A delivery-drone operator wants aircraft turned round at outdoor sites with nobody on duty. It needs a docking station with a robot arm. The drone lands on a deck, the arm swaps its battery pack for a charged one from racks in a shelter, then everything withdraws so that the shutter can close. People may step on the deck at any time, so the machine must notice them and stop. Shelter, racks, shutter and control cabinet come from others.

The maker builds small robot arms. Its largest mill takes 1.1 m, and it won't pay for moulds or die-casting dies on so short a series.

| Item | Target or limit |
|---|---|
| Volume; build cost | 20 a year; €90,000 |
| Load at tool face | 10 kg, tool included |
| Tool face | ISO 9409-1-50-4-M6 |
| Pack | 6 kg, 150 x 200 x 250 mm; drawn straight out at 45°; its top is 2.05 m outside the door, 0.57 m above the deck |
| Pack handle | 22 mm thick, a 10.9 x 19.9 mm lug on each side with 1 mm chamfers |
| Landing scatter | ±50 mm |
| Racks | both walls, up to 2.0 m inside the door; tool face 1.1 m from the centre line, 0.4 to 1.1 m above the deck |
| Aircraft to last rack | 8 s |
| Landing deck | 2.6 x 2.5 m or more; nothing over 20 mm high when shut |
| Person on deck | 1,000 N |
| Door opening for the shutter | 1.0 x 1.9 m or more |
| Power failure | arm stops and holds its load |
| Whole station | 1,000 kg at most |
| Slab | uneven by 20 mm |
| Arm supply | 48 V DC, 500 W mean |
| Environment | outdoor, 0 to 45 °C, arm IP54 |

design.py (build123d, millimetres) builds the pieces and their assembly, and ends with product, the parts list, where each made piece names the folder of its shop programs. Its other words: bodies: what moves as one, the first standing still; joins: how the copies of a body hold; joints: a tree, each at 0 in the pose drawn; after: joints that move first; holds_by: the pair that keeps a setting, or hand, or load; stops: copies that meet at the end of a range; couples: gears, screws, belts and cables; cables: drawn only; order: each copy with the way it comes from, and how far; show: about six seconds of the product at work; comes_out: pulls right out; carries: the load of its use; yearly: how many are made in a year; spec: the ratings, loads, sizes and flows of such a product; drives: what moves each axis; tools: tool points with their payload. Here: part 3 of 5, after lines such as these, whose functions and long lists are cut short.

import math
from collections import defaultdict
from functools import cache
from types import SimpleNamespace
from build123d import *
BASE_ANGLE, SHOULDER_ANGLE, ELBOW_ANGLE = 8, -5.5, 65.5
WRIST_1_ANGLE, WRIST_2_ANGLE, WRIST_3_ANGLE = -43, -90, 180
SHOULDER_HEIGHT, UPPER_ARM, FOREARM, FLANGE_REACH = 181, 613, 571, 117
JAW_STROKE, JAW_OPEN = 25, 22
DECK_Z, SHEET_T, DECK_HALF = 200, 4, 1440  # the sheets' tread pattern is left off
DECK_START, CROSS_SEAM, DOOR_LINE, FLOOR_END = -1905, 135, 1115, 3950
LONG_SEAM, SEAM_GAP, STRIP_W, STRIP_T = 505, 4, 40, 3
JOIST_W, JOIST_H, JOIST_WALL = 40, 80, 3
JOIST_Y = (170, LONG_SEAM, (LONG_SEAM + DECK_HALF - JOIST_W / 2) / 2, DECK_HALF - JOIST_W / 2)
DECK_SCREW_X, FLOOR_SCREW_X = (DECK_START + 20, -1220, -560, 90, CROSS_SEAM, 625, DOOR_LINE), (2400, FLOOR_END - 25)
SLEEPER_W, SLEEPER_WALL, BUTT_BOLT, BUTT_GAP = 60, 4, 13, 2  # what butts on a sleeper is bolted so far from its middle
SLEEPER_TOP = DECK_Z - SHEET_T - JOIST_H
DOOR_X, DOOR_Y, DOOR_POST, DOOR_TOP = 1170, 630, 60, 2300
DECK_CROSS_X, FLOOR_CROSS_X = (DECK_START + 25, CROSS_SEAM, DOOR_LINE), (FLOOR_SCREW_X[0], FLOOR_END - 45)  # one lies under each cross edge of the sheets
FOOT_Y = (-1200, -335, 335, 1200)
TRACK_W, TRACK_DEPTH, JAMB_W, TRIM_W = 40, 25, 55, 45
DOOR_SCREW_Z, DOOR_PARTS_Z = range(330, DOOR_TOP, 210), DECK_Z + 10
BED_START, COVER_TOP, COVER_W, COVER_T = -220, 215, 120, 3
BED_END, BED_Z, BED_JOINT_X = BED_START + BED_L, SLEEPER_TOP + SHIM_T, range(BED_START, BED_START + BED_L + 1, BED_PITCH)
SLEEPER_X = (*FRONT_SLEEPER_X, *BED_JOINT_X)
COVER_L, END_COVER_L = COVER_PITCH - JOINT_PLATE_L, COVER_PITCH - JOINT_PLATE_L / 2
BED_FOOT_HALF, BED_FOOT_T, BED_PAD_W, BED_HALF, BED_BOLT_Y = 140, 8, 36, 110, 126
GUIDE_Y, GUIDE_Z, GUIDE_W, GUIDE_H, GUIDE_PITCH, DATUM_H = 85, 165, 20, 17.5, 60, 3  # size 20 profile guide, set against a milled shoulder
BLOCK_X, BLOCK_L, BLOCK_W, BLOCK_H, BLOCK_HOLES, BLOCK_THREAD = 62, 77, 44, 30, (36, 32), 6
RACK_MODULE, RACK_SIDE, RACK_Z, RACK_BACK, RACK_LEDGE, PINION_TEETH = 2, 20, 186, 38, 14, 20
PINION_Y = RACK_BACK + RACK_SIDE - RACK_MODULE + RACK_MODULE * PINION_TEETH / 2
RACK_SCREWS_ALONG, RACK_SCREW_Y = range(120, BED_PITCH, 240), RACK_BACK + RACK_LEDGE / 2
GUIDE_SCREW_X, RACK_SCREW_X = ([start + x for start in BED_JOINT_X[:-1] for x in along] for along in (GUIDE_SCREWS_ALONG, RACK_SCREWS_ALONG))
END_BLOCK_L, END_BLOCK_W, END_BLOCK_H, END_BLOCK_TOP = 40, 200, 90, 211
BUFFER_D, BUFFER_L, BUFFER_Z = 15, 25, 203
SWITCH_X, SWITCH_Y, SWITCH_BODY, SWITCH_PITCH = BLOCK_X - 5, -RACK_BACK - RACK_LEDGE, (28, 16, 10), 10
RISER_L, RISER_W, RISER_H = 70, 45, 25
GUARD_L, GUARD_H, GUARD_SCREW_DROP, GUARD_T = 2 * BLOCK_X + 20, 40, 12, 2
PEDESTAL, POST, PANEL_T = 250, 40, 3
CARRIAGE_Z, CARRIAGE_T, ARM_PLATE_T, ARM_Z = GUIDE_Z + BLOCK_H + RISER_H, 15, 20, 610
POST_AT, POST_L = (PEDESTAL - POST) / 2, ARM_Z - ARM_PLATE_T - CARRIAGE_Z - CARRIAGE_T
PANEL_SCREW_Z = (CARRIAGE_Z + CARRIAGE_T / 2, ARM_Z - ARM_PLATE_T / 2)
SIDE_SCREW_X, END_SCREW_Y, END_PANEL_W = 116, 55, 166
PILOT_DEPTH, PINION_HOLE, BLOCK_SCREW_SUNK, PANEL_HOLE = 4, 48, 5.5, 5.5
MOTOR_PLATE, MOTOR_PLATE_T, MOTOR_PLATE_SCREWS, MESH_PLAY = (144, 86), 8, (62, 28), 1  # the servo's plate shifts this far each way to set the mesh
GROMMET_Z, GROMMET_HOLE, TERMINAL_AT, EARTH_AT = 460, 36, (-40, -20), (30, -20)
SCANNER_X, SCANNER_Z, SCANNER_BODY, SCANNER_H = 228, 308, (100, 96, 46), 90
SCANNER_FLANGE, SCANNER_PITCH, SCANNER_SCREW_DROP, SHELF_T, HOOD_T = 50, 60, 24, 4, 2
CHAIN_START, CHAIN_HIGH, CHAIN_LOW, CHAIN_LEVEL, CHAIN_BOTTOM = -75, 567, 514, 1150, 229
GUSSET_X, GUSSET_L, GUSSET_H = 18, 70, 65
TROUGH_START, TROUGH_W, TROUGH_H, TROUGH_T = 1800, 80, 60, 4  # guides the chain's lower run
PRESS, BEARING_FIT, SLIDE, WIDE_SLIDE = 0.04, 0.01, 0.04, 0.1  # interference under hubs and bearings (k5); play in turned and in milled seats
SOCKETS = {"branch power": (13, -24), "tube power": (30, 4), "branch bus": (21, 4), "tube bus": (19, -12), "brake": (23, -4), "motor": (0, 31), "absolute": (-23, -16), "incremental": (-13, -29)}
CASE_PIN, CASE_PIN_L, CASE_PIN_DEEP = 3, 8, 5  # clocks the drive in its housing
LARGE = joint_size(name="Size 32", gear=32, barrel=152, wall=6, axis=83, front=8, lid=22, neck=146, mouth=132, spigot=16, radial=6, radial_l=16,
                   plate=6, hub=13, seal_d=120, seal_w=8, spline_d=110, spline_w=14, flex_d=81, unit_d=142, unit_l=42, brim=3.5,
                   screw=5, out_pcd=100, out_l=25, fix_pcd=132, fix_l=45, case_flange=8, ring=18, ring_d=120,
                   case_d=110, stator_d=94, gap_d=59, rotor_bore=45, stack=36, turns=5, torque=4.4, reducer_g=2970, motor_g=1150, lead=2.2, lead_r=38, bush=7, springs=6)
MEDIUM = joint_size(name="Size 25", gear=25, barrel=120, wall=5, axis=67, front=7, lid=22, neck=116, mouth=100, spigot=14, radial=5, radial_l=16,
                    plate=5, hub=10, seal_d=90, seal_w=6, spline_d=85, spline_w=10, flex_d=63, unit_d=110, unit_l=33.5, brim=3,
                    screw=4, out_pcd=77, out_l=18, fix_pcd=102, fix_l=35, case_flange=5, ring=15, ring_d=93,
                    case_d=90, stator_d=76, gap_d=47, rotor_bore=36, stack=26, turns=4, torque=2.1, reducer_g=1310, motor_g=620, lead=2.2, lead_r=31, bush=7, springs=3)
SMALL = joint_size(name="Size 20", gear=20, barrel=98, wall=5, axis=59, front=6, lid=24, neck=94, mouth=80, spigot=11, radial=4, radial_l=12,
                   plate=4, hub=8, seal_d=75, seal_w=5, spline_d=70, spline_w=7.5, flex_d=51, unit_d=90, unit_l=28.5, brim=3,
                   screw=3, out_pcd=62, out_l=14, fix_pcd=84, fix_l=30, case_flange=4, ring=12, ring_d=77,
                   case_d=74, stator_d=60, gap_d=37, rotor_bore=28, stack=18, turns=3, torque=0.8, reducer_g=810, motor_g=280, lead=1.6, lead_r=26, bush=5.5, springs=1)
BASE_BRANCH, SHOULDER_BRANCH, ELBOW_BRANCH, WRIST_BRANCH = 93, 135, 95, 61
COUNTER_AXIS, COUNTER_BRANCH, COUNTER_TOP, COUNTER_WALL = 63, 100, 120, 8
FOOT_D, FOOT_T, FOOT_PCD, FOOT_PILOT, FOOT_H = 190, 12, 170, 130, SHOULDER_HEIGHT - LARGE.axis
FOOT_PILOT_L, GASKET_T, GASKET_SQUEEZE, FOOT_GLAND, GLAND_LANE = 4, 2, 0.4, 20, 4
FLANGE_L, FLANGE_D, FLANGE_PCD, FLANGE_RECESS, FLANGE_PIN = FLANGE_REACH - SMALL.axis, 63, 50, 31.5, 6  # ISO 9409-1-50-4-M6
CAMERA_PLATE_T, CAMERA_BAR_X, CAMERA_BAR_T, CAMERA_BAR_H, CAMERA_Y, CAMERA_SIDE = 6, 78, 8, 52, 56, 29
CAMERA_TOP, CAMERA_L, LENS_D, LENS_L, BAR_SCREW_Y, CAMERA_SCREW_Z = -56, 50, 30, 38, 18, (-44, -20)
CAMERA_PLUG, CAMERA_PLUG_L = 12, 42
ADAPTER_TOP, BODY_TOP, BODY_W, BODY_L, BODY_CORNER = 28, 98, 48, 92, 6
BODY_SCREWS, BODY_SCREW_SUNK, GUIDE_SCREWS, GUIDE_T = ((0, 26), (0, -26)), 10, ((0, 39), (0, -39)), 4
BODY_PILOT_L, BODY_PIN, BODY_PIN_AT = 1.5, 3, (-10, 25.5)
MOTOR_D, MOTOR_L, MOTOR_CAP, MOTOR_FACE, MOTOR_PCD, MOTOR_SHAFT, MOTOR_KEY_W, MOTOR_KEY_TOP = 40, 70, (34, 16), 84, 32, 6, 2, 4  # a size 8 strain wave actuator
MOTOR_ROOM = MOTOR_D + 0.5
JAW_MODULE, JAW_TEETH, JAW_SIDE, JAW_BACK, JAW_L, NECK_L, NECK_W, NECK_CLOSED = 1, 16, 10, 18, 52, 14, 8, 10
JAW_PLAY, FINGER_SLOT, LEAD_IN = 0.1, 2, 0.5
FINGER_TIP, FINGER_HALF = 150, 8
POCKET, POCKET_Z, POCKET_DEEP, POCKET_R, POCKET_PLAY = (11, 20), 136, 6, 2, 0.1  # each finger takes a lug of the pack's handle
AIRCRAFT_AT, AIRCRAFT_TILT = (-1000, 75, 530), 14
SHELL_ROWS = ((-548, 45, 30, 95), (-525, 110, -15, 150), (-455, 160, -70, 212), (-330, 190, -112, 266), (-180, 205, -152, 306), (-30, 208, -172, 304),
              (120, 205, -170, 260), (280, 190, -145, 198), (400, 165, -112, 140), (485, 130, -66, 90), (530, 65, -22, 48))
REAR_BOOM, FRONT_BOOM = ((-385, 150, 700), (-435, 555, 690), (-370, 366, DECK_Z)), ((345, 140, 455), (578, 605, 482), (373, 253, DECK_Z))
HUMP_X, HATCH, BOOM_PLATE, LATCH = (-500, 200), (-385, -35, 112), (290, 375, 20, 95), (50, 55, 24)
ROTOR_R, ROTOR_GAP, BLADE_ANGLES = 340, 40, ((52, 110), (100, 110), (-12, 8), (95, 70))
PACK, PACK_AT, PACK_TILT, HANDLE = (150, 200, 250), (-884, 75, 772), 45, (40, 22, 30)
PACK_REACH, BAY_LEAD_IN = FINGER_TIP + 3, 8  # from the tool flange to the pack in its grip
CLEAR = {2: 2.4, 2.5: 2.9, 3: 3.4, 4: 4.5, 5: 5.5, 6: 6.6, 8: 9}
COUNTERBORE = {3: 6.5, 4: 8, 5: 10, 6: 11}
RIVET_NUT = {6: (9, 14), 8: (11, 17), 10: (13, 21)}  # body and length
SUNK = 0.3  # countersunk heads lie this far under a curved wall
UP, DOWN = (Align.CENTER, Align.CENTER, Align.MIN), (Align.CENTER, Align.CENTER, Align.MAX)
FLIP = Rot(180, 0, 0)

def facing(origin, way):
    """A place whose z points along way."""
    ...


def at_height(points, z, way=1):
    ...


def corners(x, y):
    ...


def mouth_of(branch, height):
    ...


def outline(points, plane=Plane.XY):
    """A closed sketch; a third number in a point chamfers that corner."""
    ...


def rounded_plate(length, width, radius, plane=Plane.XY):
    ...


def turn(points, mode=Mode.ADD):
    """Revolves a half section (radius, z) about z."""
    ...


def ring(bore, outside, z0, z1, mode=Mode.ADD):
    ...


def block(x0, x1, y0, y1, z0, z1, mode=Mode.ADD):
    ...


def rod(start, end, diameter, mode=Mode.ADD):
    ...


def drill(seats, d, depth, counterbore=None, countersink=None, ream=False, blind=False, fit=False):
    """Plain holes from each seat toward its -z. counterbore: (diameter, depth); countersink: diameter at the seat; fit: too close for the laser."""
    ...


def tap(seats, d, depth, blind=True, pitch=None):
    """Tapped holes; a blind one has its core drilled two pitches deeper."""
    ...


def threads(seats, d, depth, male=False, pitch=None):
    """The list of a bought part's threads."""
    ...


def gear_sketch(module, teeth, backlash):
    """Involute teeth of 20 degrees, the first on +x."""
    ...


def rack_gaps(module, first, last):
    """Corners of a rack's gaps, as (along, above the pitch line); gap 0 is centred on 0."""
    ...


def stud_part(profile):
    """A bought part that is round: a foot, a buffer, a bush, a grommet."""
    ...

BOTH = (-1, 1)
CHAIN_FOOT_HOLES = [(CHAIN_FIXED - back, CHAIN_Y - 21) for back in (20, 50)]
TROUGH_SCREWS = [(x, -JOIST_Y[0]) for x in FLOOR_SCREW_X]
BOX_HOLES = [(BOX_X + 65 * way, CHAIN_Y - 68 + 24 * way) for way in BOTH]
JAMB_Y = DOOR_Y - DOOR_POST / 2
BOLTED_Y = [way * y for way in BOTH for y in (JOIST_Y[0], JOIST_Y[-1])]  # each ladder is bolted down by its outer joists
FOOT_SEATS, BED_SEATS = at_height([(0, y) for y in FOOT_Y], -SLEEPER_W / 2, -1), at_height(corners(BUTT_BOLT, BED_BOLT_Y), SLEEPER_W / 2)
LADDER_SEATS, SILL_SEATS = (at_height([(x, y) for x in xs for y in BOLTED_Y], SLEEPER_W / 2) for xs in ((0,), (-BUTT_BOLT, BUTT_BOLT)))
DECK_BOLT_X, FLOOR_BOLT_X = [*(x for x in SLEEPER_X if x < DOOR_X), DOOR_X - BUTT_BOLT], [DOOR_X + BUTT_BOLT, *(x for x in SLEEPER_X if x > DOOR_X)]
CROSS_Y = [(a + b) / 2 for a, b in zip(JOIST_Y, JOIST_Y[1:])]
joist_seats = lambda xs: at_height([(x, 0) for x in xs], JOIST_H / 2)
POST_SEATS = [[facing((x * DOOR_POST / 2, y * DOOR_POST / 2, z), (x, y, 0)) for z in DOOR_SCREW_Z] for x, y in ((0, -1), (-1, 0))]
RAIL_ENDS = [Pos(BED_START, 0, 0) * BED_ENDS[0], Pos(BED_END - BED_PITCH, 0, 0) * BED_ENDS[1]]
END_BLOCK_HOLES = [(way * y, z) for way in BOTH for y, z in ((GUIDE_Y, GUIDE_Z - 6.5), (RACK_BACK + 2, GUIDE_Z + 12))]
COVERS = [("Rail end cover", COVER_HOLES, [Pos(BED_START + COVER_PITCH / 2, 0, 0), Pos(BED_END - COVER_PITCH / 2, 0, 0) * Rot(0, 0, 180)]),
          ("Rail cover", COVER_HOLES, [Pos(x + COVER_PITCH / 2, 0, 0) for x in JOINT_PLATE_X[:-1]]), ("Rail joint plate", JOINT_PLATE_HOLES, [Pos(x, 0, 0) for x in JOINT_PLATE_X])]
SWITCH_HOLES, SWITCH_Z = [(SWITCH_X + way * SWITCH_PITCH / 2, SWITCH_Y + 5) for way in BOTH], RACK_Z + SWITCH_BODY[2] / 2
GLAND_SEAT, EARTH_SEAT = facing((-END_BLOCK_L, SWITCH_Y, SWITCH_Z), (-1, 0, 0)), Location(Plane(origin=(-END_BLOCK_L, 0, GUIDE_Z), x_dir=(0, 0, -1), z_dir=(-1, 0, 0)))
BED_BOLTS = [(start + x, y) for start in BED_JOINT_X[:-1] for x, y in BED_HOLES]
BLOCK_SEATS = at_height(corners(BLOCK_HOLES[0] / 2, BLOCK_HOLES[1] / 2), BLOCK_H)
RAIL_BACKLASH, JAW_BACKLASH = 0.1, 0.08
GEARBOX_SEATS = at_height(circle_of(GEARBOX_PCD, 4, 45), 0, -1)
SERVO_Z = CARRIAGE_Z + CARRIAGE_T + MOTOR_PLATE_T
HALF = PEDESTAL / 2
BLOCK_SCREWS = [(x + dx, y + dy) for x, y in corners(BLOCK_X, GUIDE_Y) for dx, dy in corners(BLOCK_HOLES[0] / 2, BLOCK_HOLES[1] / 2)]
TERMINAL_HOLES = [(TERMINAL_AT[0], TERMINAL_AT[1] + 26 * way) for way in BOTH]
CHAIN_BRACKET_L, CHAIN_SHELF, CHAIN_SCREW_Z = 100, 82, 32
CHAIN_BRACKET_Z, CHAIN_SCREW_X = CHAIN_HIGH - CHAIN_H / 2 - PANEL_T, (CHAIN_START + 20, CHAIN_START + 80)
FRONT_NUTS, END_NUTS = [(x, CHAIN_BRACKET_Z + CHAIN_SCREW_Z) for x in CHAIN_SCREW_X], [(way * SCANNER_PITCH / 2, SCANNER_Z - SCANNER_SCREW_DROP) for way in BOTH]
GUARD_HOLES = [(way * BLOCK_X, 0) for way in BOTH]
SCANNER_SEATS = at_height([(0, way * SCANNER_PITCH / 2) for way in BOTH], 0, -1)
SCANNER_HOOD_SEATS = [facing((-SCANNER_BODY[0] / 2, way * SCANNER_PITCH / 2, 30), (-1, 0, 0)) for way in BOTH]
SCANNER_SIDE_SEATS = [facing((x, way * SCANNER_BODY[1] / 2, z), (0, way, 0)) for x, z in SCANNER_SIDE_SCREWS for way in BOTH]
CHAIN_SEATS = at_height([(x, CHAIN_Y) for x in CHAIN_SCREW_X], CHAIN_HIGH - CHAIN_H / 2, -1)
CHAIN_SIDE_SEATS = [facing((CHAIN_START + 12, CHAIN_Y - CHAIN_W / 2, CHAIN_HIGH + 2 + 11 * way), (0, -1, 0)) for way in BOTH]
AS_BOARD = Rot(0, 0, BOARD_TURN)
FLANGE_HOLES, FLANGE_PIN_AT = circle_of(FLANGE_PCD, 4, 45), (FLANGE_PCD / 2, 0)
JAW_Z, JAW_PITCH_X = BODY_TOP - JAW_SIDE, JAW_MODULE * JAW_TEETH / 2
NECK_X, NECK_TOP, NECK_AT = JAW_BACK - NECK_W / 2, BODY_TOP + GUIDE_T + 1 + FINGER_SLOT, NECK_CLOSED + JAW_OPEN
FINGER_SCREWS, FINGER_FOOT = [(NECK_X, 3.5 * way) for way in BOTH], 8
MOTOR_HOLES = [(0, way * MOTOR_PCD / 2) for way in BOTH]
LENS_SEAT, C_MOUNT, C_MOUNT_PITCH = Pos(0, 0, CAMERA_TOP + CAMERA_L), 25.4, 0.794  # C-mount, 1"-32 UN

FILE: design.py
def camera_plug():
    top, r = CAMERA_TOP - 2, CAMERA_PLUG / 2
    return stud_part([(0, top - 6), (r, top - 6), (r, top), (7.5, top, 0.5), (7.5, top - 10), (r, top - 10), (r, top + 12 - CAMERA_PLUG_L), (4, top - CAMERA_PLUG_L), (0, top - CAMERA_PLUG_L)])


def lens():
    z, r = CAMERA_TOP + CAMERA_L, LENS_D / 2
    with BuildPart() as part:
        turn([(0, z - 4), (C_MOUNT / 2, z - 4), (C_MOUNT / 2, z), (r - 2, z), (r - 2, z + 13), (r, z + 13), (r, z + 21), (r - 1, z + 21), (r - 1, z + 24), (r, z + 24), (r, z + LENS_L, 1), (r - 3, z + LENS_L), (r - 4, z + LENS_L - 3), (0, z + LENS_L - 3)])
    return part.part


def make_gripper_adapter():
    """The boss on its top centres the gripper's body, and a dowel clocks it."""
    pilot, face, boss, room, top = (FLANGE_RECESS - SLIDE) / 2, CAMERA_PLATE_T, (MOTOR_ROOM - WIDE_SLIDE) / 2, MOTOR_CAP[0] / 2 + 0.5, ADAPTER_TOP + BODY_PILOT_L
    with BuildPart() as part:
        turn([(12, -3.5), (pilot, -3.5, 0.5), (pilot, face), (FLANGE_D / 2 + 1, face, 0.5), (FLANGE_D / 2 + 1, ADAPTER_TOP, 0.5), (boss, ADAPTER_TOP), (boss, top, 0.3), (room, top, 0.5), (room, face + 3), (12, face + 3)])
        drill(at_height(FLANGE_HOLES, top), CLEAR[6], top - face, counterbore=(COUNTERBORE[6], 8 + BODY_PILOT_L))
        drill(at_height([FLANGE_PIN_AT], face, -1), FLANGE_PIN + 0.1, 7, blind=True)
        drill(at_height([BODY_PIN_AT], ADAPTER_TOP), BODY_PIN, CASE_PIN_DEEP, ream=True, blind=True)
        tap(at_height(BODY_SCREWS, ADAPTER_TOP), 5, 12)
    return part.part


def make_gripper_body():
    with BuildPart() as part:
        extrude(rounded_plate(BODY_W, BODY_L, BODY_CORNER, Plane.XY.offset(ADAPTER_TOP)), BODY_TOP - ADAPTER_TOP)
        turn([(0, ADAPTER_TOP), (MOTOR_ROOM / 2 + LEAD_IN, ADAPTER_TOP), (MOTOR_ROOM / 2, ADAPTER_TOP + LEAD_IN), (MOTOR_ROOM / 2, MOTOR_FACE), (0, MOTOR_FACE)], Mode.SUBTRACT)
        ring(0, JAW_MODULE * (JAW_TEETH + 3), MOTOR_FACE, BODY_TOP, Mode.SUBTRACT)
        near, far, floor, lead = JAW_PITCH_X - JAW_MODULE - JAW_PLAY, JAW_BACK + JAW_PLAY / 2, JAW_Z - JAW_PLAY, BODY_TOP - LEAD_IN
        for way in BOTH:
            ways = [(near, floor), (far, floor), (far, lead), (far + LEAD_IN, BODY_TOP), (near - LEAD_IN, BODY_TOP), (near, lead)]
            extrude(outline([(way * x, z) for x, z in ways], Plane.XZ), BODY_L, both=True, mode=Mode.SUBTRACT)
        drill(at_height(BODY_SCREWS, BODY_TOP), CLEAR[5], BODY_TOP - ADAPTER_TOP, counterbore=(COUNTERBORE[5], BODY_SCREW_SUNK))
        drill(at_height(MOTOR_HOLES, BODY_TOP), CLEAR[3], BODY_TOP - MOTOR_FACE, counterbore=(6, 6))
        drill(at_height([BODY_PIN_AT], ADAPTER_TOP, -1), BODY_PIN + WIDE_SLIDE, 4, blind=True)
        tap(at_height(GUIDE_SCREWS, BODY_TOP), 4, 10)
    return part.part


def make_jaw_guide_plate():
    """The ends of its slots stop the jaws."""
    with BuildPart() as part:
        extrude(rounded_plate(BODY_W, BODY_L + 4, BODY_CORNER), GUIDE_T)
        for way in BOTH:
            block(way * (NECK_X - NECK_W / 2 - 0.3), way * (NECK_X + NECK_W / 2 + 0.3), way * (NECK_CLOSED - NECK_L / 2), way * (NECK_CLOSED + JAW_STROKE + NECK_L / 2), 0, GUIDE_T, Mode.SUBTRACT)
        drill(at_height(GUIDE_SCREWS, GUIDE_T), CLEAR[4], GUIDE_T, countersink=9)
    return part.part


JAW_ENDS = (NECK_AT + NECK_L / 2 - JAW_L, NECK_AT + NECK_L / 2)
JAW_GAPS = (-4, 9)


def make_gripper_jaw():
    with BuildPart() as part:
        block(JAW_PITCH_X - JAW_MODULE, JAW_BACK, *JAW_ENDS, JAW_Z, BODY_TOP)
        block(JAW_BACK - NECK_W, JAW_BACK, JAW_ENDS[1] - NECK_L, JAW_ENDS[1], BODY_TOP, NECK_TOP)
        chamfer(part.edges().group_by(Axis.Z)[-1].filter_by(Axis.Y), LEAD_IN)
        teeth = [(JAW_PITCH_X - h, y) for y, h in rack_gaps(JAW_MODULE, *JAW_GAPS)]
        extrude(outline([*teeth, (0, teeth[-1][1]), (0, teeth[0][1])], Plane.XY.offset(JAW_Z)), JAW_SIDE, dir=(0, 0, 1), mode=Mode.SUBTRACT)
        tap(at_height([(x, NECK_AT + y) for x, y in FINGER_SCREWS], NECK_TOP), 3, 7)
    return part.part


FINGER_BASE = NECK_TOP - FINGER_SLOT
FINGER_OUTLINE = [(-FINGER_HALF, FINGER_BASE), (JAW_BACK + 3, FINGER_BASE), (JAW_BACK + 3, NECK_TOP + FINGER_FOOT), (FINGER_HALF, NECK_TOP + FINGER_FOOT), (FINGER_HALF, FINGER_TIP), (-FINGER_HALF, FINGER_TIP)]


def finger_sketch():
    with BuildSketch(Plane.XZ) as sketch:
        Polygon(*FINGER_OUTLINE, align=None)
        fillet(sketch.vertices().sort_by_distance((*FINGER_OUTLINE[3], 0))[0], 3)
        fillet(sketch.vertices().group_by(Axis.Y)[-1], 3)
    return sketch.sketch


def make_gripper_finger():
    """Its slot straddles the jaw's neck. The pocket in its -y face is closed all round, so the pack can neither slide nor tip in it."""
    face = Plane(origin=(0, -NECK_L / 2, POCKET_Z), x_dir=(1, 0, 0), z_dir=(0, 1, 0))
    with BuildPart() as part:
        extrude(finger_sketch(), NECK_L / 2, both=True)
        block(NECK_X - (NECK_W + JAW_PLAY) / 2, NECK_X + (NECK_W + JAW_PLAY) / 2, -NECK_L, NECK_L, FINGER_BASE, NECK_TOP, Mode.SUBTRACT)
        extrude(rounded_plate(*POCKET, POCKET_R, face), POCKET_DEEP, mode=Mode.SUBTRACT)
        chamfer(part.faces().sort_by(Axis.Y)[0].inner_wires()[0].edges(), LEAD_IN)
        drill(at_height(FINGER_SCREWS, NECK_TOP, -1), CLEAR[3], FINGER_FOOT)
    return part.part


def make_gripper_pinion():
    with BuildPart() as part:
        extrude(gear_sketch(JAW_MODULE, JAW_TEETH, JAW_BACKLASH), JAW_SIDE - 1)
        drill([FLIP], MOTOR_SHAFT, JAW_SIDE - 1, countersink=MOTOR_SHAFT + 2 * LEAD_IN, ream=True)
        block(0, MOTOR_KEY_TOP, -MOTOR_KEY_W / 2, MOTOR_KEY_W / 2, 0, JAW_SIDE, Mode.SUBTRACT)
    return part.part


def gripper_motor_shaft():
    with BuildPart() as part:
        turn([(0, MOTOR_FACE - 12), ((MOTOR_SHAFT - SLIDE) / 2, MOTOR_FACE - 12), ((MOTOR_SHAFT - SLIDE) / 2, BODY_TOP - 1, LEAD_IN), (0, BODY_TOP - 1)])
        block(0, MOTOR_KEY_TOP - 0.2, (SLIDE - MOTOR_KEY_W) / 2, (MOTOR_KEY_W - SLIDE) / 2, JAW_Z + 1, BODY_TOP - 2)
    return part.part


def gripper_motor():
    with BuildPart() as part:
        back, cap = MOTOR_FACE - MOTOR_L, MOTOR_CAP[0] / 2
        turn([(0, back), (cap, back, 1), (cap, back + MOTOR_CAP[1]), (MOTOR_D / 2, back + MOTOR_CAP[1]), (MOTOR_D / 2, MOTOR_FACE, 0.5), (9.45, MOTOR_FACE), (9.45, MOTOR_FACE + 2, 0.3),
              (3.1, MOTOR_FACE + 2), (3.1, MOTOR_FACE - 12.1), (0, MOTOR_FACE - 12.1)])
        drill(at_height(MOTOR_HOLES, MOTOR_FACE), 3, 6)
    return part.part


# ================================================================ aircraft
AIRCRAFT = Pos(*AIRCRAFT_AT) * Rot(0, AIRCRAFT_TILT, 0)
PACK_PLACE = Pos(*PACK_AT) * Rot(0, PACK_TILT, 0)
NOSE_PANEL = Pos(412, 0, 128) * Rot(0, 24, 0)
LATCH_PLACES = [place for way in BOTH for place in (Pos(-52, way * 205, 5) * Rot(90, 0, 0), Pos(-345, way * 55, 258) * Rot(0, -17, 0))]
BOOMS = [[Vector(AIRCRAFT_AT[0] + x, AIRCRAFT_AT[1] + way * y, z) for x, y, z in boom] for boom in (REAR_BOOM, FRONT_BOOM) for way in BOTH]


BOOM_ROOTS = [root - (motor - root).normalized() * 50 for root, motor, _ in BOOMS]
KEEL = [Vector(AIRCRAFT_AT[0] + x, AIRCRAFT_AT[1], z) for x, z in ((-385, 690), (-100, 440), (270, 440))]
AIRFRAME_TUBES = ([(root, boom[1], 40) for root, boom in zip(BOOM_ROOTS, BOOMS)] + [(root + (boom[1] - root).normalized() * 15, KEEL[k // 2 * 2] + Vector(0, 8 * (-1) ** k, 0), 18 + k) for k, (root, boom) in enumerate(zip(BOOM_ROOTS, BOOMS))]
                  + [(a - (b - a).normalized() * 20, b + (b - a).normalized() * 20, d) for a, b, d in zip(KEEL, KEEL[1:], (30, 34))])


@cache
def shell_body(grow=0):
    sections = []
    for x, half, low, high in SHELL_ROWS:
        power = lambda v: math.copysign(abs(v) ** 0.66, v)
        shoulder = lambda v: 1 - 0.12 * (HUMP_X[0] < x < HUMP_X[1]) * math.exp(-((v - 0.68) / 0.2) ** 2)
        rounds = [(power(math.cos(a)), power(math.sin(a))) for a in (math.radians(5 + 10 * k) for k in range(36))]
        points = [((half * shoulder(v) + grow) * u, (low + high) / 2 + ((high - low) / 2 + grow) * v) for u, v in rounds]
        with BuildSketch(Plane.YZ.offset(x)) as section:
            with BuildLine():
                Spline(*points, periodic=True)
            make_face()
        sections.append(section.sketch)
    with BuildPart() as part:
        loft(sections)
    return part.part


def aircraft_shell():
    """The seam's lip, the hatch and the plates over the front booms stand proud."""
    with BuildPart() as proud:
        with Locations(Rot(0, 2.5, 0) * Pos(0, 0, 2)):
            Box(1040, 500, 22)
        block(HATCH[0], HATCH[1], -HATCH[2], HATCH[2], 150, 400)
        block(BOOM_PLATE[0], BOOM_PLATE[1], -250, 250, *BOOM_PLATE[2:])
        add(shell_body(5), mode=Mode.INTERSECT)
    with BuildPart() as part:
        add(shell_body())
        add(proud.part)
        with Locations(*LATCH_PLACES):
            Box(*LATCH, mode=Mode.SUBTRACT)
        with Locations(AIRCRAFT.inverse() * PACK_PLACE * Pos(0, 0, -PACK[2])):
            Box(PACK[0] + 1, PACK[1] + 1, PACK[2] + 60, align=UP, mode=Mode.SUBTRACT)
        bay = Plane(AIRCRAFT.inverse() * PACK_PLACE)
        loft([rounded_plate(PACK[0] + 2 * out, PACK[1] + 2 * out, 0.1, bay.offset(z)) for out, z in ((0, -60), (BAY_LEAD_IN, 0), (BAY_LEAD_IN, 60))], ruled=True, mode=Mode.SUBTRACT)
        with Locations(NOSE_PANEL * Pos(0, 0, -25)):
            Box(130, 150, 80, align=UP, mode=Mode.SUBTRACT)
        for start, end, diameter in AIRFRAME_TUBES:
            rod(*[(AIRCRAFT.inverse() * Pos(p)).position for p in (start, end)], diameter + 0.4, Mode.SUBTRACT)
    return part.part


def aircraft_nose_panel():
    with BuildPart() as part:
        with Locations((0, 0, -25)):
            Box(130, 150, 27, align=UP)
        chamfer(part.edges().group_by(Axis.Z)[-1], 4)
    return part.part


def aircraft_latch():
    with BuildPart() as part:
        Box(*LATCH)
    return part.part


def aircraft_frame():
    """Keel, four booms with their pairs of motors, and four legs."""
    with BuildPart() as part:
        for tube in AIRFRAME_TUBES:
            rod(*tube)
        for (root, motor, foot), hip in zip(BOOMS, (55, 55, 130, 130)):
            rod(motor - Vector(0, 0, ROTOR_GAP), motor + Vector(0, 0, ROTOR_GAP), 56)
            for way in BOTH:
                rod(motor + Vector(0, 0, way * 22), motor + Vector(0, 0, way * (ROTOR_GAP - 3)), 84)
            rod(root + (motor - root).normalized() * hip, foot + Vector(0, 0, 8), 20)
            rod(foot, foot + Vector(0, 0, 12), 44)
    return part.part

def aircraft_rotor():
    with BuildPart() as part:
        Cylinder(22, 16, align=UP)
        for way in BOTH:
            sections = []
            for r, chord, twist in ((12, 22, 8), (30, 26, 10), (90, 62, 14), (200, 52, 9), (300, 30, 6), (ROTOR_R, 10, 5)):
                with BuildSketch(Plane(origin=(way * r, 0, 9), x_dir=(0, way, 0), z_dir=(way, 0, 0)), mode=Mode.PRIVATE) as section:
                    Polygon((-chord / 2, 0), (-chord / 4, -1.5), (chord / 2, 0), (-chord / 5, 3), align=None, rotation=twist)
                sections.append(section.sketch)
            loft(sections, ruled=True)
    return part.part


def battery_pack():
    """A lug stands on each side of its handle."""
    lug = [size - POCKET_PLAY for size in POCKET]
    with BuildPart() as part:
        Box(*PACK, align=DOWN)
        extrude(rounded_plate(*lug, POCKET_R, Plane(origin=(0, 0, PACK_REACH - POCKET_Z), x_dir=(1, 0, 0), z_dir=(0, 1, 0))), HANDLE[1] / 2 + POCKET_DEEP - 0.5, both=True)
        chamfer([edge for face in part.faces().filter_by(Plane.XZ) if face.center().Z > 0 for edge in face.edges()], 1)
        Box(*HANDLE, align=UP)
    return part.part


# ================================================================ pieces, copies and the order of assembly
PIECES, PLACES, BODIES, JOINS, ORDER, JOINTS, COUPLES, DRIVES = {}, defaultdict(list), defaultdict(list), [], [], [], [], []
AL, SHEET_AL, PROFILE_AL, CAST_AL, STEEL, STAINLESS = "aluminium 6061-T6", "aluminium 5052-H32", "aluminium 6063-T6", "aluminium A356", "mild steel S235", "stainless steel 304"
DECK_GREY, PANEL_GREY, DARK, BLACK, BRIGHT = "#34373b paint", "#66737a paint", "#26292b paint", "black plastic", "aluminium"
X, Y, Z = (1, 0, 0), (0, 1, 0), (0, 0, 1)
WORLD = Pos()
REDUCER_SCREWS = [(s.screw, length) for s in (LARGE, MEDIUM, SMALL) for length in (s.out_l, s.fix_l)]  # class 12.9: they carry the joint's torque by friction
SCREW_NAMES = {"ISO4762": "Cap screw", "ISO7380": "Button screw", "ISO10642": "Countersunk screw"}


def point(frame, *at):
    return [round(v, 3) for v in (frame * Pos(*at)).position]


def heading(frame, way):
    return [round(v, 6) for v in ((frame * Pos(*way)).position - frame.position).normalized()]


def copy_of(name, body, places):
    names = [f"{name}-{len(PLACES[name]) + k + 1}" for k in range(len(places))]
    PLACES[name] += places
    BODIES[body] += names
    return names


def made(name, material, finish, body, *places):
    PIECES[name] = {"folder": name.lower().replace(" ", "_"), "material": material, "finish": finish}
    return copy_of(name, body, list(places))


def bought(name, what, body, *places, **words):
    PIECES[name] = {"bought": what, **words}
    return copy_of(name, body, list(places))


def put(steps, copies, frame, way, travel):
    steps.append({"put": copies, "from": heading(frame, way), "travel": travel})


def put_each(steps, copies, frame, way, travel):
    for copy in copies:
        put(steps, [copy], frame, way, travel)


def put_group(steps, name, inner, frame, way, travel):
    steps.append({"group": name, "steps": inner})
    put(steps, ["@" + name], frame, way, travel)


def screws(steps, standard, d, length, body, seats, lift=10):
    """Screws with thread lock; those that point one way go in at one step."""
    names = bought(f"{SCREW_NAMES[standard]} M{d}x{length}, thread lock", f"{standard} M{d}x{length}", body, *seats,
                   finish="blackened steel" if standard == "ISO4762" and (d, length) in REDUCER_SCREWS else "stainless steel")
    by_way = defaultdict(list)
    for name, seat in zip(names, seats):
        by_way[tuple(round(v, 4) for v in heading(seat, Z))].append((name, seat))
    for group in by_way.values():
        put(steps, [name for name, _ in group], group[0][1], Z, length + lift)
    return names


def join(kind, first, *others):
    JOINS.extend([first, other, kind] for other in others)


def on(frame, seats):
    return [frame * seat for seat in seats]


def rivet_nuts(d, tubes, seats):
    """Set into the painted tubes from outside."""
    for tube in tubes:
        name, number = tube.rsplit("-", 1)
        places, length = on(PLACES[name][int(number) - 1], seats), RIVET_NUT[d][1]
        nuts = bought(f"Rivet nut M{d}", f"countersunk rivet nut M{d}", "frame", *places, material=STAINLESS, finish="stainless steel", threads=threads([Pos(0, 0, d + 2 - length)], d, d + 2))
        put(ORDER, nuts, places[0], Z, length + 5)
        join("crimp", tube, *nuts)


def with_clinch_nuts(sheet, body, frame, holes, travel):
    """A sheet whose far face is z = 0 goes on with its nuts pressed in."""
    steps, nuts = [{"put": sheet}], bought("Clinch nut", "CLINCH M5", body, *on(frame, at_height(holes, 0, -1)), finish="stainless steel")
    put(steps, nuts, frame, (0, 0, -1), 10)
    put_group(ORDER, sheet[0].lower() + " with nuts", steps, frame, Z, travel)
    join("press", sheet[0], *nuts)


def earth_point(body, seat):
    """On bare metal, with a screw of its own."""
    put(ORDER, bought("Earth lug", "ring terminal M5 for 6 mm2 with toothed ring", body, seat, material="copper", finish="steel"), seat, Z, 15)
    screws(ORDER, "ISO4762", 5, 10, body, [seat * Pos(0, 0, 1)])


def stand(origin, x_dir, z_dir):
    return Location(Plane(origin=origin, x_dir=x_dir, z_dir=z_dir))


# ---------------------------------------------------------------- deck frame
# Four ladders and the door's portal are welded and painted in the works, and travel flat; on site they are bolted to the levelled sleepers.
SHEET_Z, SLEEPER_Z, JOIST_Z = DECK_Z - SHEET_T, SLEEPER_TOP - SLEEPER_W / 2, SLEEPER_TOP + JOIST_H / 2
sleepers = made("Sleeper", STEEL, DARK, "frame", *[Pos(x, 0, SLEEPER_Z) for x in SLEEPER_X])
sill = made("Door sill", STEEL, DARK, "frame", Pos(DOOR_X, 0, SLEEPER_Z))
post_places = [Pos(DOOR_X, DOOR_Y, 0), Pos(DOOR_X, -DOOR_Y, 0) * Rot(0, 0, -90)]
door_posts = made("Door post", STEEL, "#45474a paint", "frame", *post_places)
lintel = made("Door lintel", STEEL, "#45474a paint", "frame", Pos(DOOR_X, 0, DOOR_TOP + DOOR_POST / 2))
packer = made("Short cross member", STEEL, DARK, "frame", Pos(SLEEPER_X[0], 0, JOIST_Z))  # under the middle sheet's front edge
ORDER.append({"put": sleepers + sill})
put(ORDER, door_posts + packer, WORLD, Z, 100)
put(ORDER, lintel, WORLD, Z, 100)
join("weld", sleepers[0], *packer)
for post in door_posts:
    join("weld", post, *sill, *lintel)


def cap_ends(name, tubes, ends):
    caps = bought(name + " cap", f"ribbed insert for the {name.lower()}'s tube", "frame", *ends, material="LDPE", finish=BLACK)
    put(ORDER, caps, ends[0], Z, 20)
    JOINS.extend([tube, cap, "press"] for tube, cap in zip(tubes, caps))


for way in BOTH:
    cap_ends("Sleeper", sleepers + sill, [stand((x, way * DECK_HALF, SLEEPER_Z), X, (0, way, 0)) for x in (*SLEEPER_X, DOOR_X)])
    cap_ends("Lintel", lintel, [stand((DOOR_X, way * (DOOR_Y + DOOR_POST / 2), DOOR_TOP + DOOR_POST / 2), X, (0, way, 0))])
rivet_nuts(10, sleepers + sill, FOOT_SEATS)
rivet_nuts(8, sill, SILL_SEATS)
for copy, x in zip(sleepers, SLEEPER_X):
    rivet_nuts(8, [copy], LADDER_SEATS + [seat for seat in BED_SEATS if BED_START < x + seat.position.X < BED_END])
for seats in POST_SEATS:
    rivet_nuts(6, door_posts, seats)
FOOT_LIFT, STUD_TOP, FEET = SLEEPER_TOP - SLEEPER_W, SLEEPER_TOP + 20, [(x, y) for x in (*SLEEPER_X, DOOR_X) for y in FOOT_Y]
LEVELLER = [(0, 0), (40, 0), (40, 8), (12, 18), (5, 18), (5, STUD_TOP, 0.6), (0, STUD_TOP)]
put(ORDER, bought("Levelling foot", "levelling foot 80 mm M10 with a hexagon socket in its stud", "frame", *at_height(FEET, 0), material=STAINLESS, finish="stainless steel", grams=220,
                  threads=threads([Pos(0, 0, STUD_TOP)], 10, STUD_TOP - 25, male=True)), WORLD, (0, 0, -1), STUD_TOP - FOOT_LIFT + 5)
put(ORDER, bought("Foot lock nut", "ISO4035 M10", "frame", *at_height(FEET, SLEEPER_TOP), finish="stainless steel"), WORLD, Z, 25)
for name, end, end_x, screws_x, bolts_x, cross_x in (("Joist", -1, DECK_START, DECK_SCREW_X, DECK_BOLT_X, DECK_CROSS_X), ("Floor joist", 1, FLOOR_END, FLOOR_SCREW_X, FLOOR_BOLT_X, FLOOR_CROSS_X)):
    for way in BOTH:
        joists = made(name, STEEL, DARK, "frame", *[Pos(0, way * y, JOIST_Z) for y in JOIST_Y])
        rungs = {(x, k): made(("Long" if k else "Short") + " cross member", STEEL, DARK, "frame", Pos(x, way * y, JOIST_Z))[0] for x in cross_x for k, y in enumerate(CROSS_Y)}
        steps = [{"put": joists}]
        put(steps, list(rungs.values()), WORLD, Z, 100)
        put_group(ORDER, f"{name.lower()} ladder {BOTH.index(way) + 1}", steps, WORLD, Z, 100)
        for (_, k), rung in rungs.items():
            join("weld", rung, *joists[k:k + 2])
        cap_ends("Joist", joists, [stand((end_x, way * y, JOIST_Z), Y, (end, 0, 0)) for y in JOIST_Y])
        rivet_nuts(6, joists, joist_seats(screws_x))
        rivet_nuts(6, [rung for (x, _), rung in rungs.items() if x in (CROSS_SEAM, DOOR_LINE)], joist_seats([0]))
    screws(ORDER, "ISO4762", 8, 20, "frame", at_height([(x, y) for x in bolts_x for y in BOLTED_Y], SLEEPER_TOP + JOIST_WALL), lift=JOIST_H)

# ---------------------------------------------------------------- rail
put(ORDER, made("Bed shim", STAINLESS, "stainless steel", "frame", *[Pos(x, way * BED_BOLT_Y, SLEEPER_TOP) * Rot(0, 0, 90 - 90 * way) for x in BED_JOINT_X for way in BOTH]), WORLD, Z, 20)
put(ORDER, made("Rail bed", PROFILE_AL, "black paint", "frame", *[Pos(x, 0, 0) for x in BED_JOINT_X[:-1]]), WORLD, Z, 150)  # lined up on a straight edge against their shoulders
put(ORDER, bought("Bed washer", "ISO7089 M8", "frame", *at_height(BED_BOLTS, BED_Z + BED_FOOT_T), finish="stainless steel"), WORLD, Z, 20)
screws(ORDER, "ISO4762", 8, 30, "frame", at_height(BED_BOLTS, BED_Z + BED_FOOT_T + 1.6))
GUIDE = "profile rail guide size 20 with two carriage blocks, corrosion coated"
for way in BOTH:
    guide = bought("Profile guide", GUIDE, "frame", Pos(0, way * GUIDE_Y, GUIDE_Z), material="steel", finish="blackened steel", grams=8400)
    blocks = bought("Guide block", GUIDE, "carriage", *[Pos(x * BLOCK_X, way * GUIDE_Y, GUIDE_Z) for x in BOTH], material="steel", finish="blackened steel", grams=300, threads=threads(BLOCK_SEATS, 5, BLOCK_THREAD))
    put(ORDER, guide + blocks, WORLD, Z, 100)
screws(ORDER, "ISO4762", 5, 20, "frame", at_height([(x, way * GUIDE_Y) for x in GUIDE_SCREW_X for way in BOTH], GUIDE_Z + GUIDE_H - 8.5), lift=70)
rack = bought("Rail rack", "spur rack module 2, 20 x 20, hardened and ground, zinc flake coated", "frame", WORLD, material="steel C45", finish="steel", grams=9900)
put(ORDER, rack, WORLD, Z, 60)
screws(ORDER, "ISO4762", 6, 25, "frame", at_height([(x, RACK_SCREW_Y) for x in RACK_SCREW_X], RACK_Z + RACK_SIDE - 7))
BUFFER = [(0, -10), (3, -10), (3, 0), (BUFFER_D / 2, 0), (BUFFER_D / 2, BUFFER_L, 2), (0, BUFFER_L)]
for end in RAIL_ENDS:
    steps = [{"put": made("Rail end block", AL, BRIGHT, "frame", end)}]
    put(steps, bought("Rail buffer", "rubber buffer 15 x 25 with M6 stud", "frame", *on(end, [facing((0, way * GUIDE_Y, BUFFER_Z), X) for way in BOTH]), material="rubber EPDM", finish="black rubber", grams=9,
                      threads=threads([WORLD], 6, 10, male=True)), end, X, 20)
    put(steps, bought("Switch cable gland", "GLAND M12", "frame", end * GLAND_SEAT, finish=BLACK), end, (-1, 0, 0), 20)
    put_group(ORDER, f"rail end {RAIL_ENDS.index(end) + 1}", steps, end, (-1, 0, 0), 60)
    screws(ORDER, "ISO4762", 6, 50, "frame", on(end, [facing((-END_BLOCK_L, y, z), (-1, 0, 0)) for y, z in END_BLOCK_HOLES]))
    put(ORDER, bought("Limit switch", "inductive limit switch 24 V, side sensing, 5 mm range, IP67", "frame", end, material="PBT-GF30", finish=BLACK, grams=12), WORLD, Z, 40)
    screws(ORDER, "ISO4762", 3, 16, "frame", on(end, at_height(SWITCH_HOLES, RACK_Z + SWITCH_BODY[2])))
earth_point("frame", RAIL_ENDS[1] * EARTH_SEAT)
put(ORDER, made("Carriage riser", AL, "black", "carriage", *[Pos(x, y, GUIDE_Z + BLOCK_H) for x, y in corners(BLOCK_X, GUIDE_Y)]), WORLD, Z, 40)
guard = stand((0, GUIDE_Y + RISER_W / 2, CARRIAGE_Z - RISER_H / 2), (-1, 0, 0), Y)
put(ORDER, made("Pinion guard", STAINLESS, "stainless steel", "carriage", guard), guard, Z, 20)
screws(ORDER, "ISO7380", 4, 10, "carriage", on(guard, at_height(GUARD_HOLES, GUARD_T)))

# ---------------------------------------------------------------- deck sheets and door parts
both_sides = lambda z, t, x=0: [Pos(x, 0, z), Pos(x, 0, z + t) * FLIP]
put(ORDER, made("Deck middle sheet", SHEET_AL, DECK_GREY, "frame", Pos(0, 0, SHEET_Z)), WORLD, Z, 80)
put(ORDER, made("Deck side sheet", SHEET_AL, DECK_GREY, "frame", *both_sides(SHEET_Z, SHEET_T)), WORLD, Z, 80)
put(ORDER, made("Deck door sheet", SHEET_AL, DECK_GREY, "frame", *both_sides(SHEET_Z, SHEET_T)), WORLD, Z, 80)
put(ORDER, made("Far floor sheet", SHEET_AL, DECK_GREY, "frame", Pos(0, 0, SHEET_Z)), WORLD, Z, 80)
with_clinch_nuts(made("Near floor sheet", SHEET_AL, DECK_GREY, "frame", Pos(0, 0, SHEET_Z)), "frame", Pos(0, 0, SHEET_Z), CHAIN_FOOT_HOLES + BOX_HOLES, 80)
put(ORDER, made("Long seam strip", SHEET_AL, "#55595d paint", "frame", *[Pos(0, way * LONG_SEAM, DECK_Z) for way in BOTH]), WORLD, Z, 40)
put(ORDER, made("Cross seam strip", SHEET_AL, "#55595d paint", "frame", *both_sides(DECK_Z, STRIP_T, CROSS_SEAM), *both_sides(DECK_Z, STRIP_T, DOOR_LINE)), WORLD, Z, 6)
on_strip = lambda x, y: x in (CROSS_SEAM, DOOR_LINE) or (x < CROSS_SEAM and abs(y) == LONG_SEAM)
SHEET_SCREWS = [(x, way * y) for x in DECK_SCREW_X + FLOOR_SCREW_X for y in (*JOIST_Y, *CROSS_Y * (x in (CROSS_SEAM, DOOR_LINE))) for way in BOTH if (x, way * y) not in TROUGH_SCREWS]
for strip, length in ((False, 16), (True, 20)):
    screws(ORDER, "ISO7380", 6, length, "frame", [Pos(x, y, DECK_Z + STRIP_T * strip) for x, y in SHEET_SCREWS if on_strip(x, y) == strip])
put(ORDER, made("Chain trough", PROFILE_AL, "black", "frame", Pos(0, 0, DECK_Z)), WORLD, Z, 40)
screws(ORDER, "ISO10642", 6, 25, "frame", at_height(TROUGH_SCREWS, DECK_Z + TROUGH_T), lift=TROUGH_H)
for way in BOTH:
    track = Pos(DOOR_X, way * JAMB_Y, 0) * Rot(0, 0, 90 + 90 * way)
    put(ORDER, made("Door track", PROFILE_AL, "black", "frame", track), track, Y, 60)
    screws(ORDER, "ISO7380", 6, 16, "frame", on(track, [facing((0, 3, z), Y) for z in DOOR_SCREW_Z]))
jamb = Pos(DOOR_X - DOOR_POST / 2, DOOR_Y, 0) * Rot(0, 0, 90)
put(ORDER, made("Door jamb", PROFILE_AL, "black", "frame", jamb), jamb, Y, 80)
screws(ORDER, "ISO7380", 6, 16, "frame", on(jamb, [facing((0, 3, z), Y) for z in DOOR_SCREW_Z]))
trim = stand((DOOR_X - DOOR_POST / 2 - JAMB_W - TRIM_W, JAMB_Y, 0), X, (0, -1, 0))
put(ORDER, made("Door trim", SHEET_AL, "#ddd8c8 paint", "frame", trim), trim, Z, 40)
trim_seats = on(trim, at_height([(TRIM_W + 10, z) for z in DOOR_SCREW_Z], STRIP_T))
screws(ORDER, "ISO7380", 6, 12, "frame", trim_seats)
put(ORDER, bought("Trim nut, thread lock", "ISO4032 M6", "frame", *[seat * FLIP * Pos(0, 0, STRIP_T + 3) for seat in trim_seats], finish="stainless steel"), trim, (0, 0, -1), 14)

# ---------------------------------------------------------------- carriage and pedestal
CARRIAGE_TOP = CARRIAGE_Z + CARRIAGE_T
SERVO = "servo gearmotor 750 W, 22 N m at 300 rpm at its planetary gearbox's long keyed shaft, with brake and absolute encoder, IP65"
servo_place, motor_plate = Pos(0, PINION_Y, SERVO_Z), Pos(0, PINION_Y, CARRIAGE_TOP)
put(ORDER, made("Carriage plate", AL, "black", "carriage", Pos(0, 0, CARRIAGE_Z)), WORLD, Z, 60)
PIECES["Carriage plate"]["threads"] = threads(at_height(corners(POST_AT, POST_AT), CARRIAGE_T), 8, CARRIAGE_T)
screws(ORDER, "ISO4762", 5, 40, "carriage", at_height(BLOCK_SCREWS, CARRIAGE_TOP - BLOCK_SCREW_SUNK))
steps = [{"put": made("Motor plate", AL, "black", "carriage", motor_plate)}]
servo = bought("Rail servo", SERVO, "carriage", servo_place, material="aluminium", finish=DARK, grams=5600, threads=threads(GEARBOX_SEATS, 6, 12))
servo += bought("Rail servo shaft", SERVO, "rail pinion", servo_place, material="steel", finish="steel", grams=330)
pinion = made("Rail pinion", "alloy steel 42CrMo4", "zinc steel", "rail pinion", Pos(0, PINION_Y, RACK_Z))
put(steps, servo, WORLD, Z, 80)
screws(steps, "ISO10642", 6, 16, "carriage", on(motor_plate * Pos(0, 0, SUNK), GEARBOX_SEATS))
put(steps, pinion, WORLD, (0, 0, -1), 40)
put_group(ORDER, "rail drive", steps, WORLD, Z, 120)
join("glue", servo[1], *pinion)  # keyed, and set in retaining compound
seats = on(motor_plate, at_height(corners(*MOTOR_PLATE_SCREWS), MOTOR_PLATE_T))
put(ORDER, bought("Motor plate washer", "ISO7089 M6", "carriage", *seats, finish="stainless steel"), WORLD, Z, 20)
screws(ORDER, "ISO4762", 6, 20, "carriage", on(Pos(0, 0, 1.6), seats))
covers = [copy for name, _, places in COVERS for copy in made(name, STAINLESS, "stainless steel", "frame", *on(Pos(0, 0, COVER_TOP - COVER_T), places))]
put(ORDER, covers[:1], WORLD, (-1, 0, 0), END_COVER_L)
put(ORDER, covers[1:], WORLD, Z, 40)
screws(ORDER, "ISO10642", 4, 12, "frame", [place * seat for _, holes, places in COVERS for place in places for seat in at_height(holes, COVER_TOP)], lift=40)
put(ORDER, bought("Terminal block", "gel-sealed terminal block IP68, 7 poles 48 V 32 A", "carriage", Pos(*TERMINAL_AT, CARRIAGE_TOP), material="PA6", finish="grey plastic", grams=45), WORLD, Z, 40)
screws(ORDER, "ISO4762", 4, 12, "carriage", at_height(TERMINAL_HOLES, CARRIAGE_TOP + 4))
EARTH_PLACE = Pos(*EARTH_AT, CARRIAGE_TOP) * Rot(0, 0, 180)
earth_point("carriage", EARTH_PLACE)
ROD_L = 400
put(ORDER, bought("Tie rod", f"ROD M8x{ROD_L}", "carriage", *at_height(corners(POST_AT, POST_AT), CARRIAGE_Z + 1 + ROD_L), finish="stainless steel"), WORLD, Z, 40)
put(ORDER, made("Pedestal post", PROFILE_AL, BRIGHT, "carriage", *[Pos(x, y, CARRIAGE_TOP) for x, y in corners(POST_AT, POST_AT)]), WORLD, Z, ROD_L)
FOOT_GLAND_SEAT = Pos(0, 0, ARM_Z - ARM_PLATE_T) * Rot(0, 0, 90 + BASE_ANGLE) * FLIP
steps = [{"put": made("Arm plate", AL, PANEL_GREY, "carriage", Pos(0, 0, ARM_Z - ARM_PLATE_T))}]
put(steps, bought("Foot gland", "cable gland M20 x 1.5 with a three-hole insert, IP68", "carriage", FOOT_GLAND_SEAT, material="PA6", finish=BLACK, grams=12,
                  threads=threads([WORLD], FOOT_GLAND, 9, male=True, pitch=1.5)), FOOT_GLAND_SEAT, Z, 20)
put_group(ORDER, "arm plate", steps, WORLD, Z, 80)
put(ORDER, bought("Tie rod nut, thread lock", "ISO4032 M8", "carriage", *at_height(corners(POST_AT, POST_AT), ARM_Z), finish="stainless steel"), WORLD, Z, 30)
GROMMET = [(14, -2), (21, -2), (21, 0), (GROMMET_HOLE / 2, 0), (GROMMET_HOLE / 2, PANEL_T), (21, PANEL_T), (21, PANEL_T + 2), (14, PANEL_T + 2)]
for way in BOTH:
    side = stand((0, way * HALF, 0), (-way, 0, 0), (0, way, 0))
    if way > 0:
        put(ORDER, made("Back panel", SHEET_AL, PANEL_GREY, "carriage", side), side, Z, 40)
    else:
        with_clinch_nuts(made("Front panel", SHEET_AL, PANEL_GREY, "carriage", side), "carriage", side, FRONT_NUTS, 40)
    screws(ORDER, "ISO7380", 4, 10, "carriage", on(side, at_height([(x * SIDE_SCREW_X, z) for x in BOTH for z in PANEL_SCREW_Z], PANEL_T)))
    end = stand((way * HALF, 0, 0), (0, way, 0), (way, 0, 0))
    with_clinch_nuts(made("End panel", SHEET_AL, DARK, "carriage", end), "carriage", end, END_NUTS, 40)
    screws(ORDER, "ISO7380", 4, 10, "carriage", on(end, at_height([(x * END_SCREW_Y, z) for x in BOTH for z in PANEL_SCREW_Z], PANEL_T)))
    put(ORDER, bought("Grommet", "cable grommet 36 mm", "carriage", end * Pos(0, GROMMET_Z, 0), material="rubber EPDM", finish="black rubber", grams=6), end, Z, 20)
    outward = Rot(0, 0, 90 - 90 * way)
    scanner = outward * Pos(SCANNER_X, 0, SCANNER_Z)
    steps = [{"put": bought("Safety scanner", "safety laser scanner 24 V 4 W, 275 degrees, IP65", "carriage", scanner, material="aluminium", finish=BLACK, grams=670, threads=threads(SCANNER_SEATS + SCANNER_HOOD_SEATS, 5, 9) + threads(SCANNER_SIDE_SEATS, 5, 11))}]
    screws(steps, "ISO7380", 5, 10, "carriage", on(scanner, SCANNER_SIDE_SEATS))  # they shut its spare mounting holes
    put(steps, made("Scanner hood", STAINLESS, "stainless steel", "carriage", scanner * Pos(-SCANNER_BODY[0] / 2 - HOOD_T, 0, SCANNER_H + 4) * FLIP), scanner, (-1, 0, 0), 130)
    screws(steps, "ISO7380", 5, 10, "carriage", on(scanner * Pos(-HOOD_T, 0, 0), SCANNER_HOOD_SEATS))
    put(steps, made("Scanner bracket", STEEL, DARK, "carriage", outward * Pos(HALF + PANEL_T, 0, SCANNER_Z) * FLIP), WORLD, (0, 0, -1), 30)
    screws(steps, "ISO7380", 5, 10, "carriage", on(scanner * Pos(0, 0, -SHELF_T), SCANNER_SEATS))
    put_group(ORDER, f"scanner {BOTH.index(way) + 1}", steps, end, Z, 40)
    screws(ORDER, "ISO7380", 5, 10, "carriage", on(end, at_height(END_NUTS, PANEL_T + SHELF_T)))
steps = [{"put": made("Chain bracket", SHEET_AL, DARK, "carriage", Pos(CHAIN_START + CHAIN_BRACKET_L / 2, -HALF - PANEL_T, CHAIN_BRACKET_Z) * Rot(0, 0, -90))}]
put(steps, made("Chain gusset", SHEET_AL, DARK, "carriage", stand((GUSSET_X, -HALF - PANEL_T, CHAIN_BRACKET_Z), (0, -1, 0), (-1, 0, 0))), WORLD, (0, 0, -1), 20)
put_group(ORDER, "chain bracket", steps, WORLD, (0, -1, 0), 40)
join("weld", "Chain bracket-1", "Chain gusset-1")
screws(ORDER, "ISO7380", 5, 10, "carriage", [facing((x, -HALF - 2 * PANEL_T, z), (0, -1, 0)) for x, z in FRONT_NUTS])
CHAIN = "energy chain 60 x 50, bend radius 145, with end links"
chain = bought("Energy chain", CHAIN, "carriage", WORLD, material="PA6", finish=BLACK, grams=3300, threads=threads(CHAIN_SEATS, 5, 8) + threads(CHAIN_SIDE_SEATS, 5, 7))
chain += bought("Energy chain fixed link", CHAIN, "frame", WORLD, material="PA6", finish=BLACK, grams=80)
put(ORDER, chain, WORLD, Z, 80)
screws(ORDER, "ISO7380", 5, 10, "carriage", on(Pos(0, 0, -PANEL_T), CHAIN_SEATS) + CHAIN_SIDE_SEATS)
put(ORDER, bought("Connector box", "supply socket box IP66: 48 V 30 A power inlet, servo and signal sockets for the cabinet's cables", "frame", WORLD, material="aluminium", finish="grey paint", grams=650), WORLD, Z, 80)
screws(ORDER, "ISO7380", 5, 12, "frame", at_height(BOX_HOLES, DECK_Z + 4), lift=90)
screws(ORDER, "ISO7380", 5, 16, "frame", at_height(CHAIN_FOOT_HOLES, DECK_Z + TROUGH_T + 4), lift=90)

# ---------------------------------------------------------------- the aircraft stands free on the deck
aircraft = lambda name, finish, grams, *places: bought(name, "delivery drone, coaxial octocopter", "frame", *places, prop=True, material="PC", finish=finish, grams=grams)
craft = aircraft("Aircraft frame", BLACK, 6000, WORLD) + aircraft("Aircraft shell", "#e4e5f2 plastic", 8000, AIRCRAFT) + aircraft("Aircraft nose panel", "#2b2d30 plastic", 300, AIRCRAFT * NOSE_PANEL)
craft += aircraft("Aircraft latch", BLACK, 40, *on(AIRCRAFT, LATCH_PLACES))
for (_, hub, _), (upper_angle, lower_angle) in zip(BOOMS, BLADE_ANGLES):
    craft += aircraft("Aircraft rotor", "#3a3b40 plastic", 110, Pos(hub) * Rot(0, 0, upper_angle) * Pos(0, 0, ROTOR_GAP), Pos(hub) * Rot(0, 0, lower_angle) * FLIP * Pos(0, 0, ROTOR_GAP))
put(ORDER, craft, WORLD, Z, 30)
join("rests", craft[0], "Deck middle sheet-1")
pack = bought("Battery pack", "drone battery pack", "pack", PACK_PLACE, prop=True, material="PC", finish="#2b2d30 plastic", grams=6000)
put(ORDER, pack, PACK_PLACE, Z, PACK[2] + 10)

# ---------------------------------------------------------------- the arm's frames: each joint's housing, and the output that it turns
WRIST_MOUTH = mouth_of(WRIST_BRANCH, SMALL.axis)
BASE_OUT = Pos(0, 0, ARM_Z + FOOT_H)
BASE = BASE_OUT * Rot(0, 0, 90 + BASE_ANGLE)
SHOULDER_OUT = BASE * mouth_of(BASE_BRANCH, LARGE.axis)
SHOULDER = SHOULDER_OUT * Rot(0, 0, SHOULDER_ANGLE)
ELBOW = SHOULDER * Pos(UPPER_ARM, 0, LARGE.axis - MEDIUM.axis) * Rot(0, 0, 180)
ELBOW_OUT = ELBOW * Rot(0, 0, ELBOW_ANGLE)
COUNTERPART = ELBOW_OUT * FLIP
WRIST_1 = COUNTERPART * Pos(FOREARM, 0, COUNTER_AXIS - SMALL.axis) * Rot(0, 0, 180)
WRIST_1_OUT = WRIST_1 * Rot(0, 0, WRIST_1_ANGLE)
WRIST_2 = WRIST_1_OUT * WRIST_MOUTH.inverse()
WRIST_2_OUT = WRIST_2 * Rot(0, 0, WRIST_2_ANGLE)
WRIST_3 = WRIST_2_OUT * WRIST_MOUTH.inverse()
WRIST_3_OUT = WRIST_3 * Rot(0, 0, WRIST_3_ANGLE)
TOOL = WRIST_3_OUT * FLIP * Pos(0, 0, FLANGE_L)
UPPER_LINE = SHOULDER * stand((0, 0, LARGE.axis), Y, X)
FORE_LINE = COUNTERPART * stand((0, 0, COUNTER_AXIS), (0, -1, 0), X)
RATINGS = {32: (178, 430, 120), 25: (87, 200, 180), 20: (52, 105, 180)}  # the reducers' rated and peak N m, degrees a second
CABLES, LID_STEPS = [], []
PLUGS = {name: point(AS_BOARD, *at, 0)[:2] for name, at in SOCKETS.items()}  # each lead ends at its socket; the keyed plug on it is left off
PLUG_H, MATED_H, WIRE_D, LEAD_D, MOTOR_PLUG_PITCH = 10, 17, 2.8, 1.6, 3.5


def cable(d, finish, through):
    """through: body, frame, place and heading in that frame."""
    CABLES.append({"d": d, "finish": finish, "through": [[body, point(frame, *at), heading(frame, way)] for body, frame, at, way in through]})


def arch(body, frame, start, end, z):
    """Up at start, over, and down at end."""
    across = Vector(*end) - Vector(*start)
    return [(body, frame, (*start, z), Z), (body, frame, ((start[0] + end[0]) / 2, (start[1] + end[1]) / 2, z + min(across.length / 2, 10.5)), tuple(across)), (body, frame, (*end, z), (0, 0, -1))]
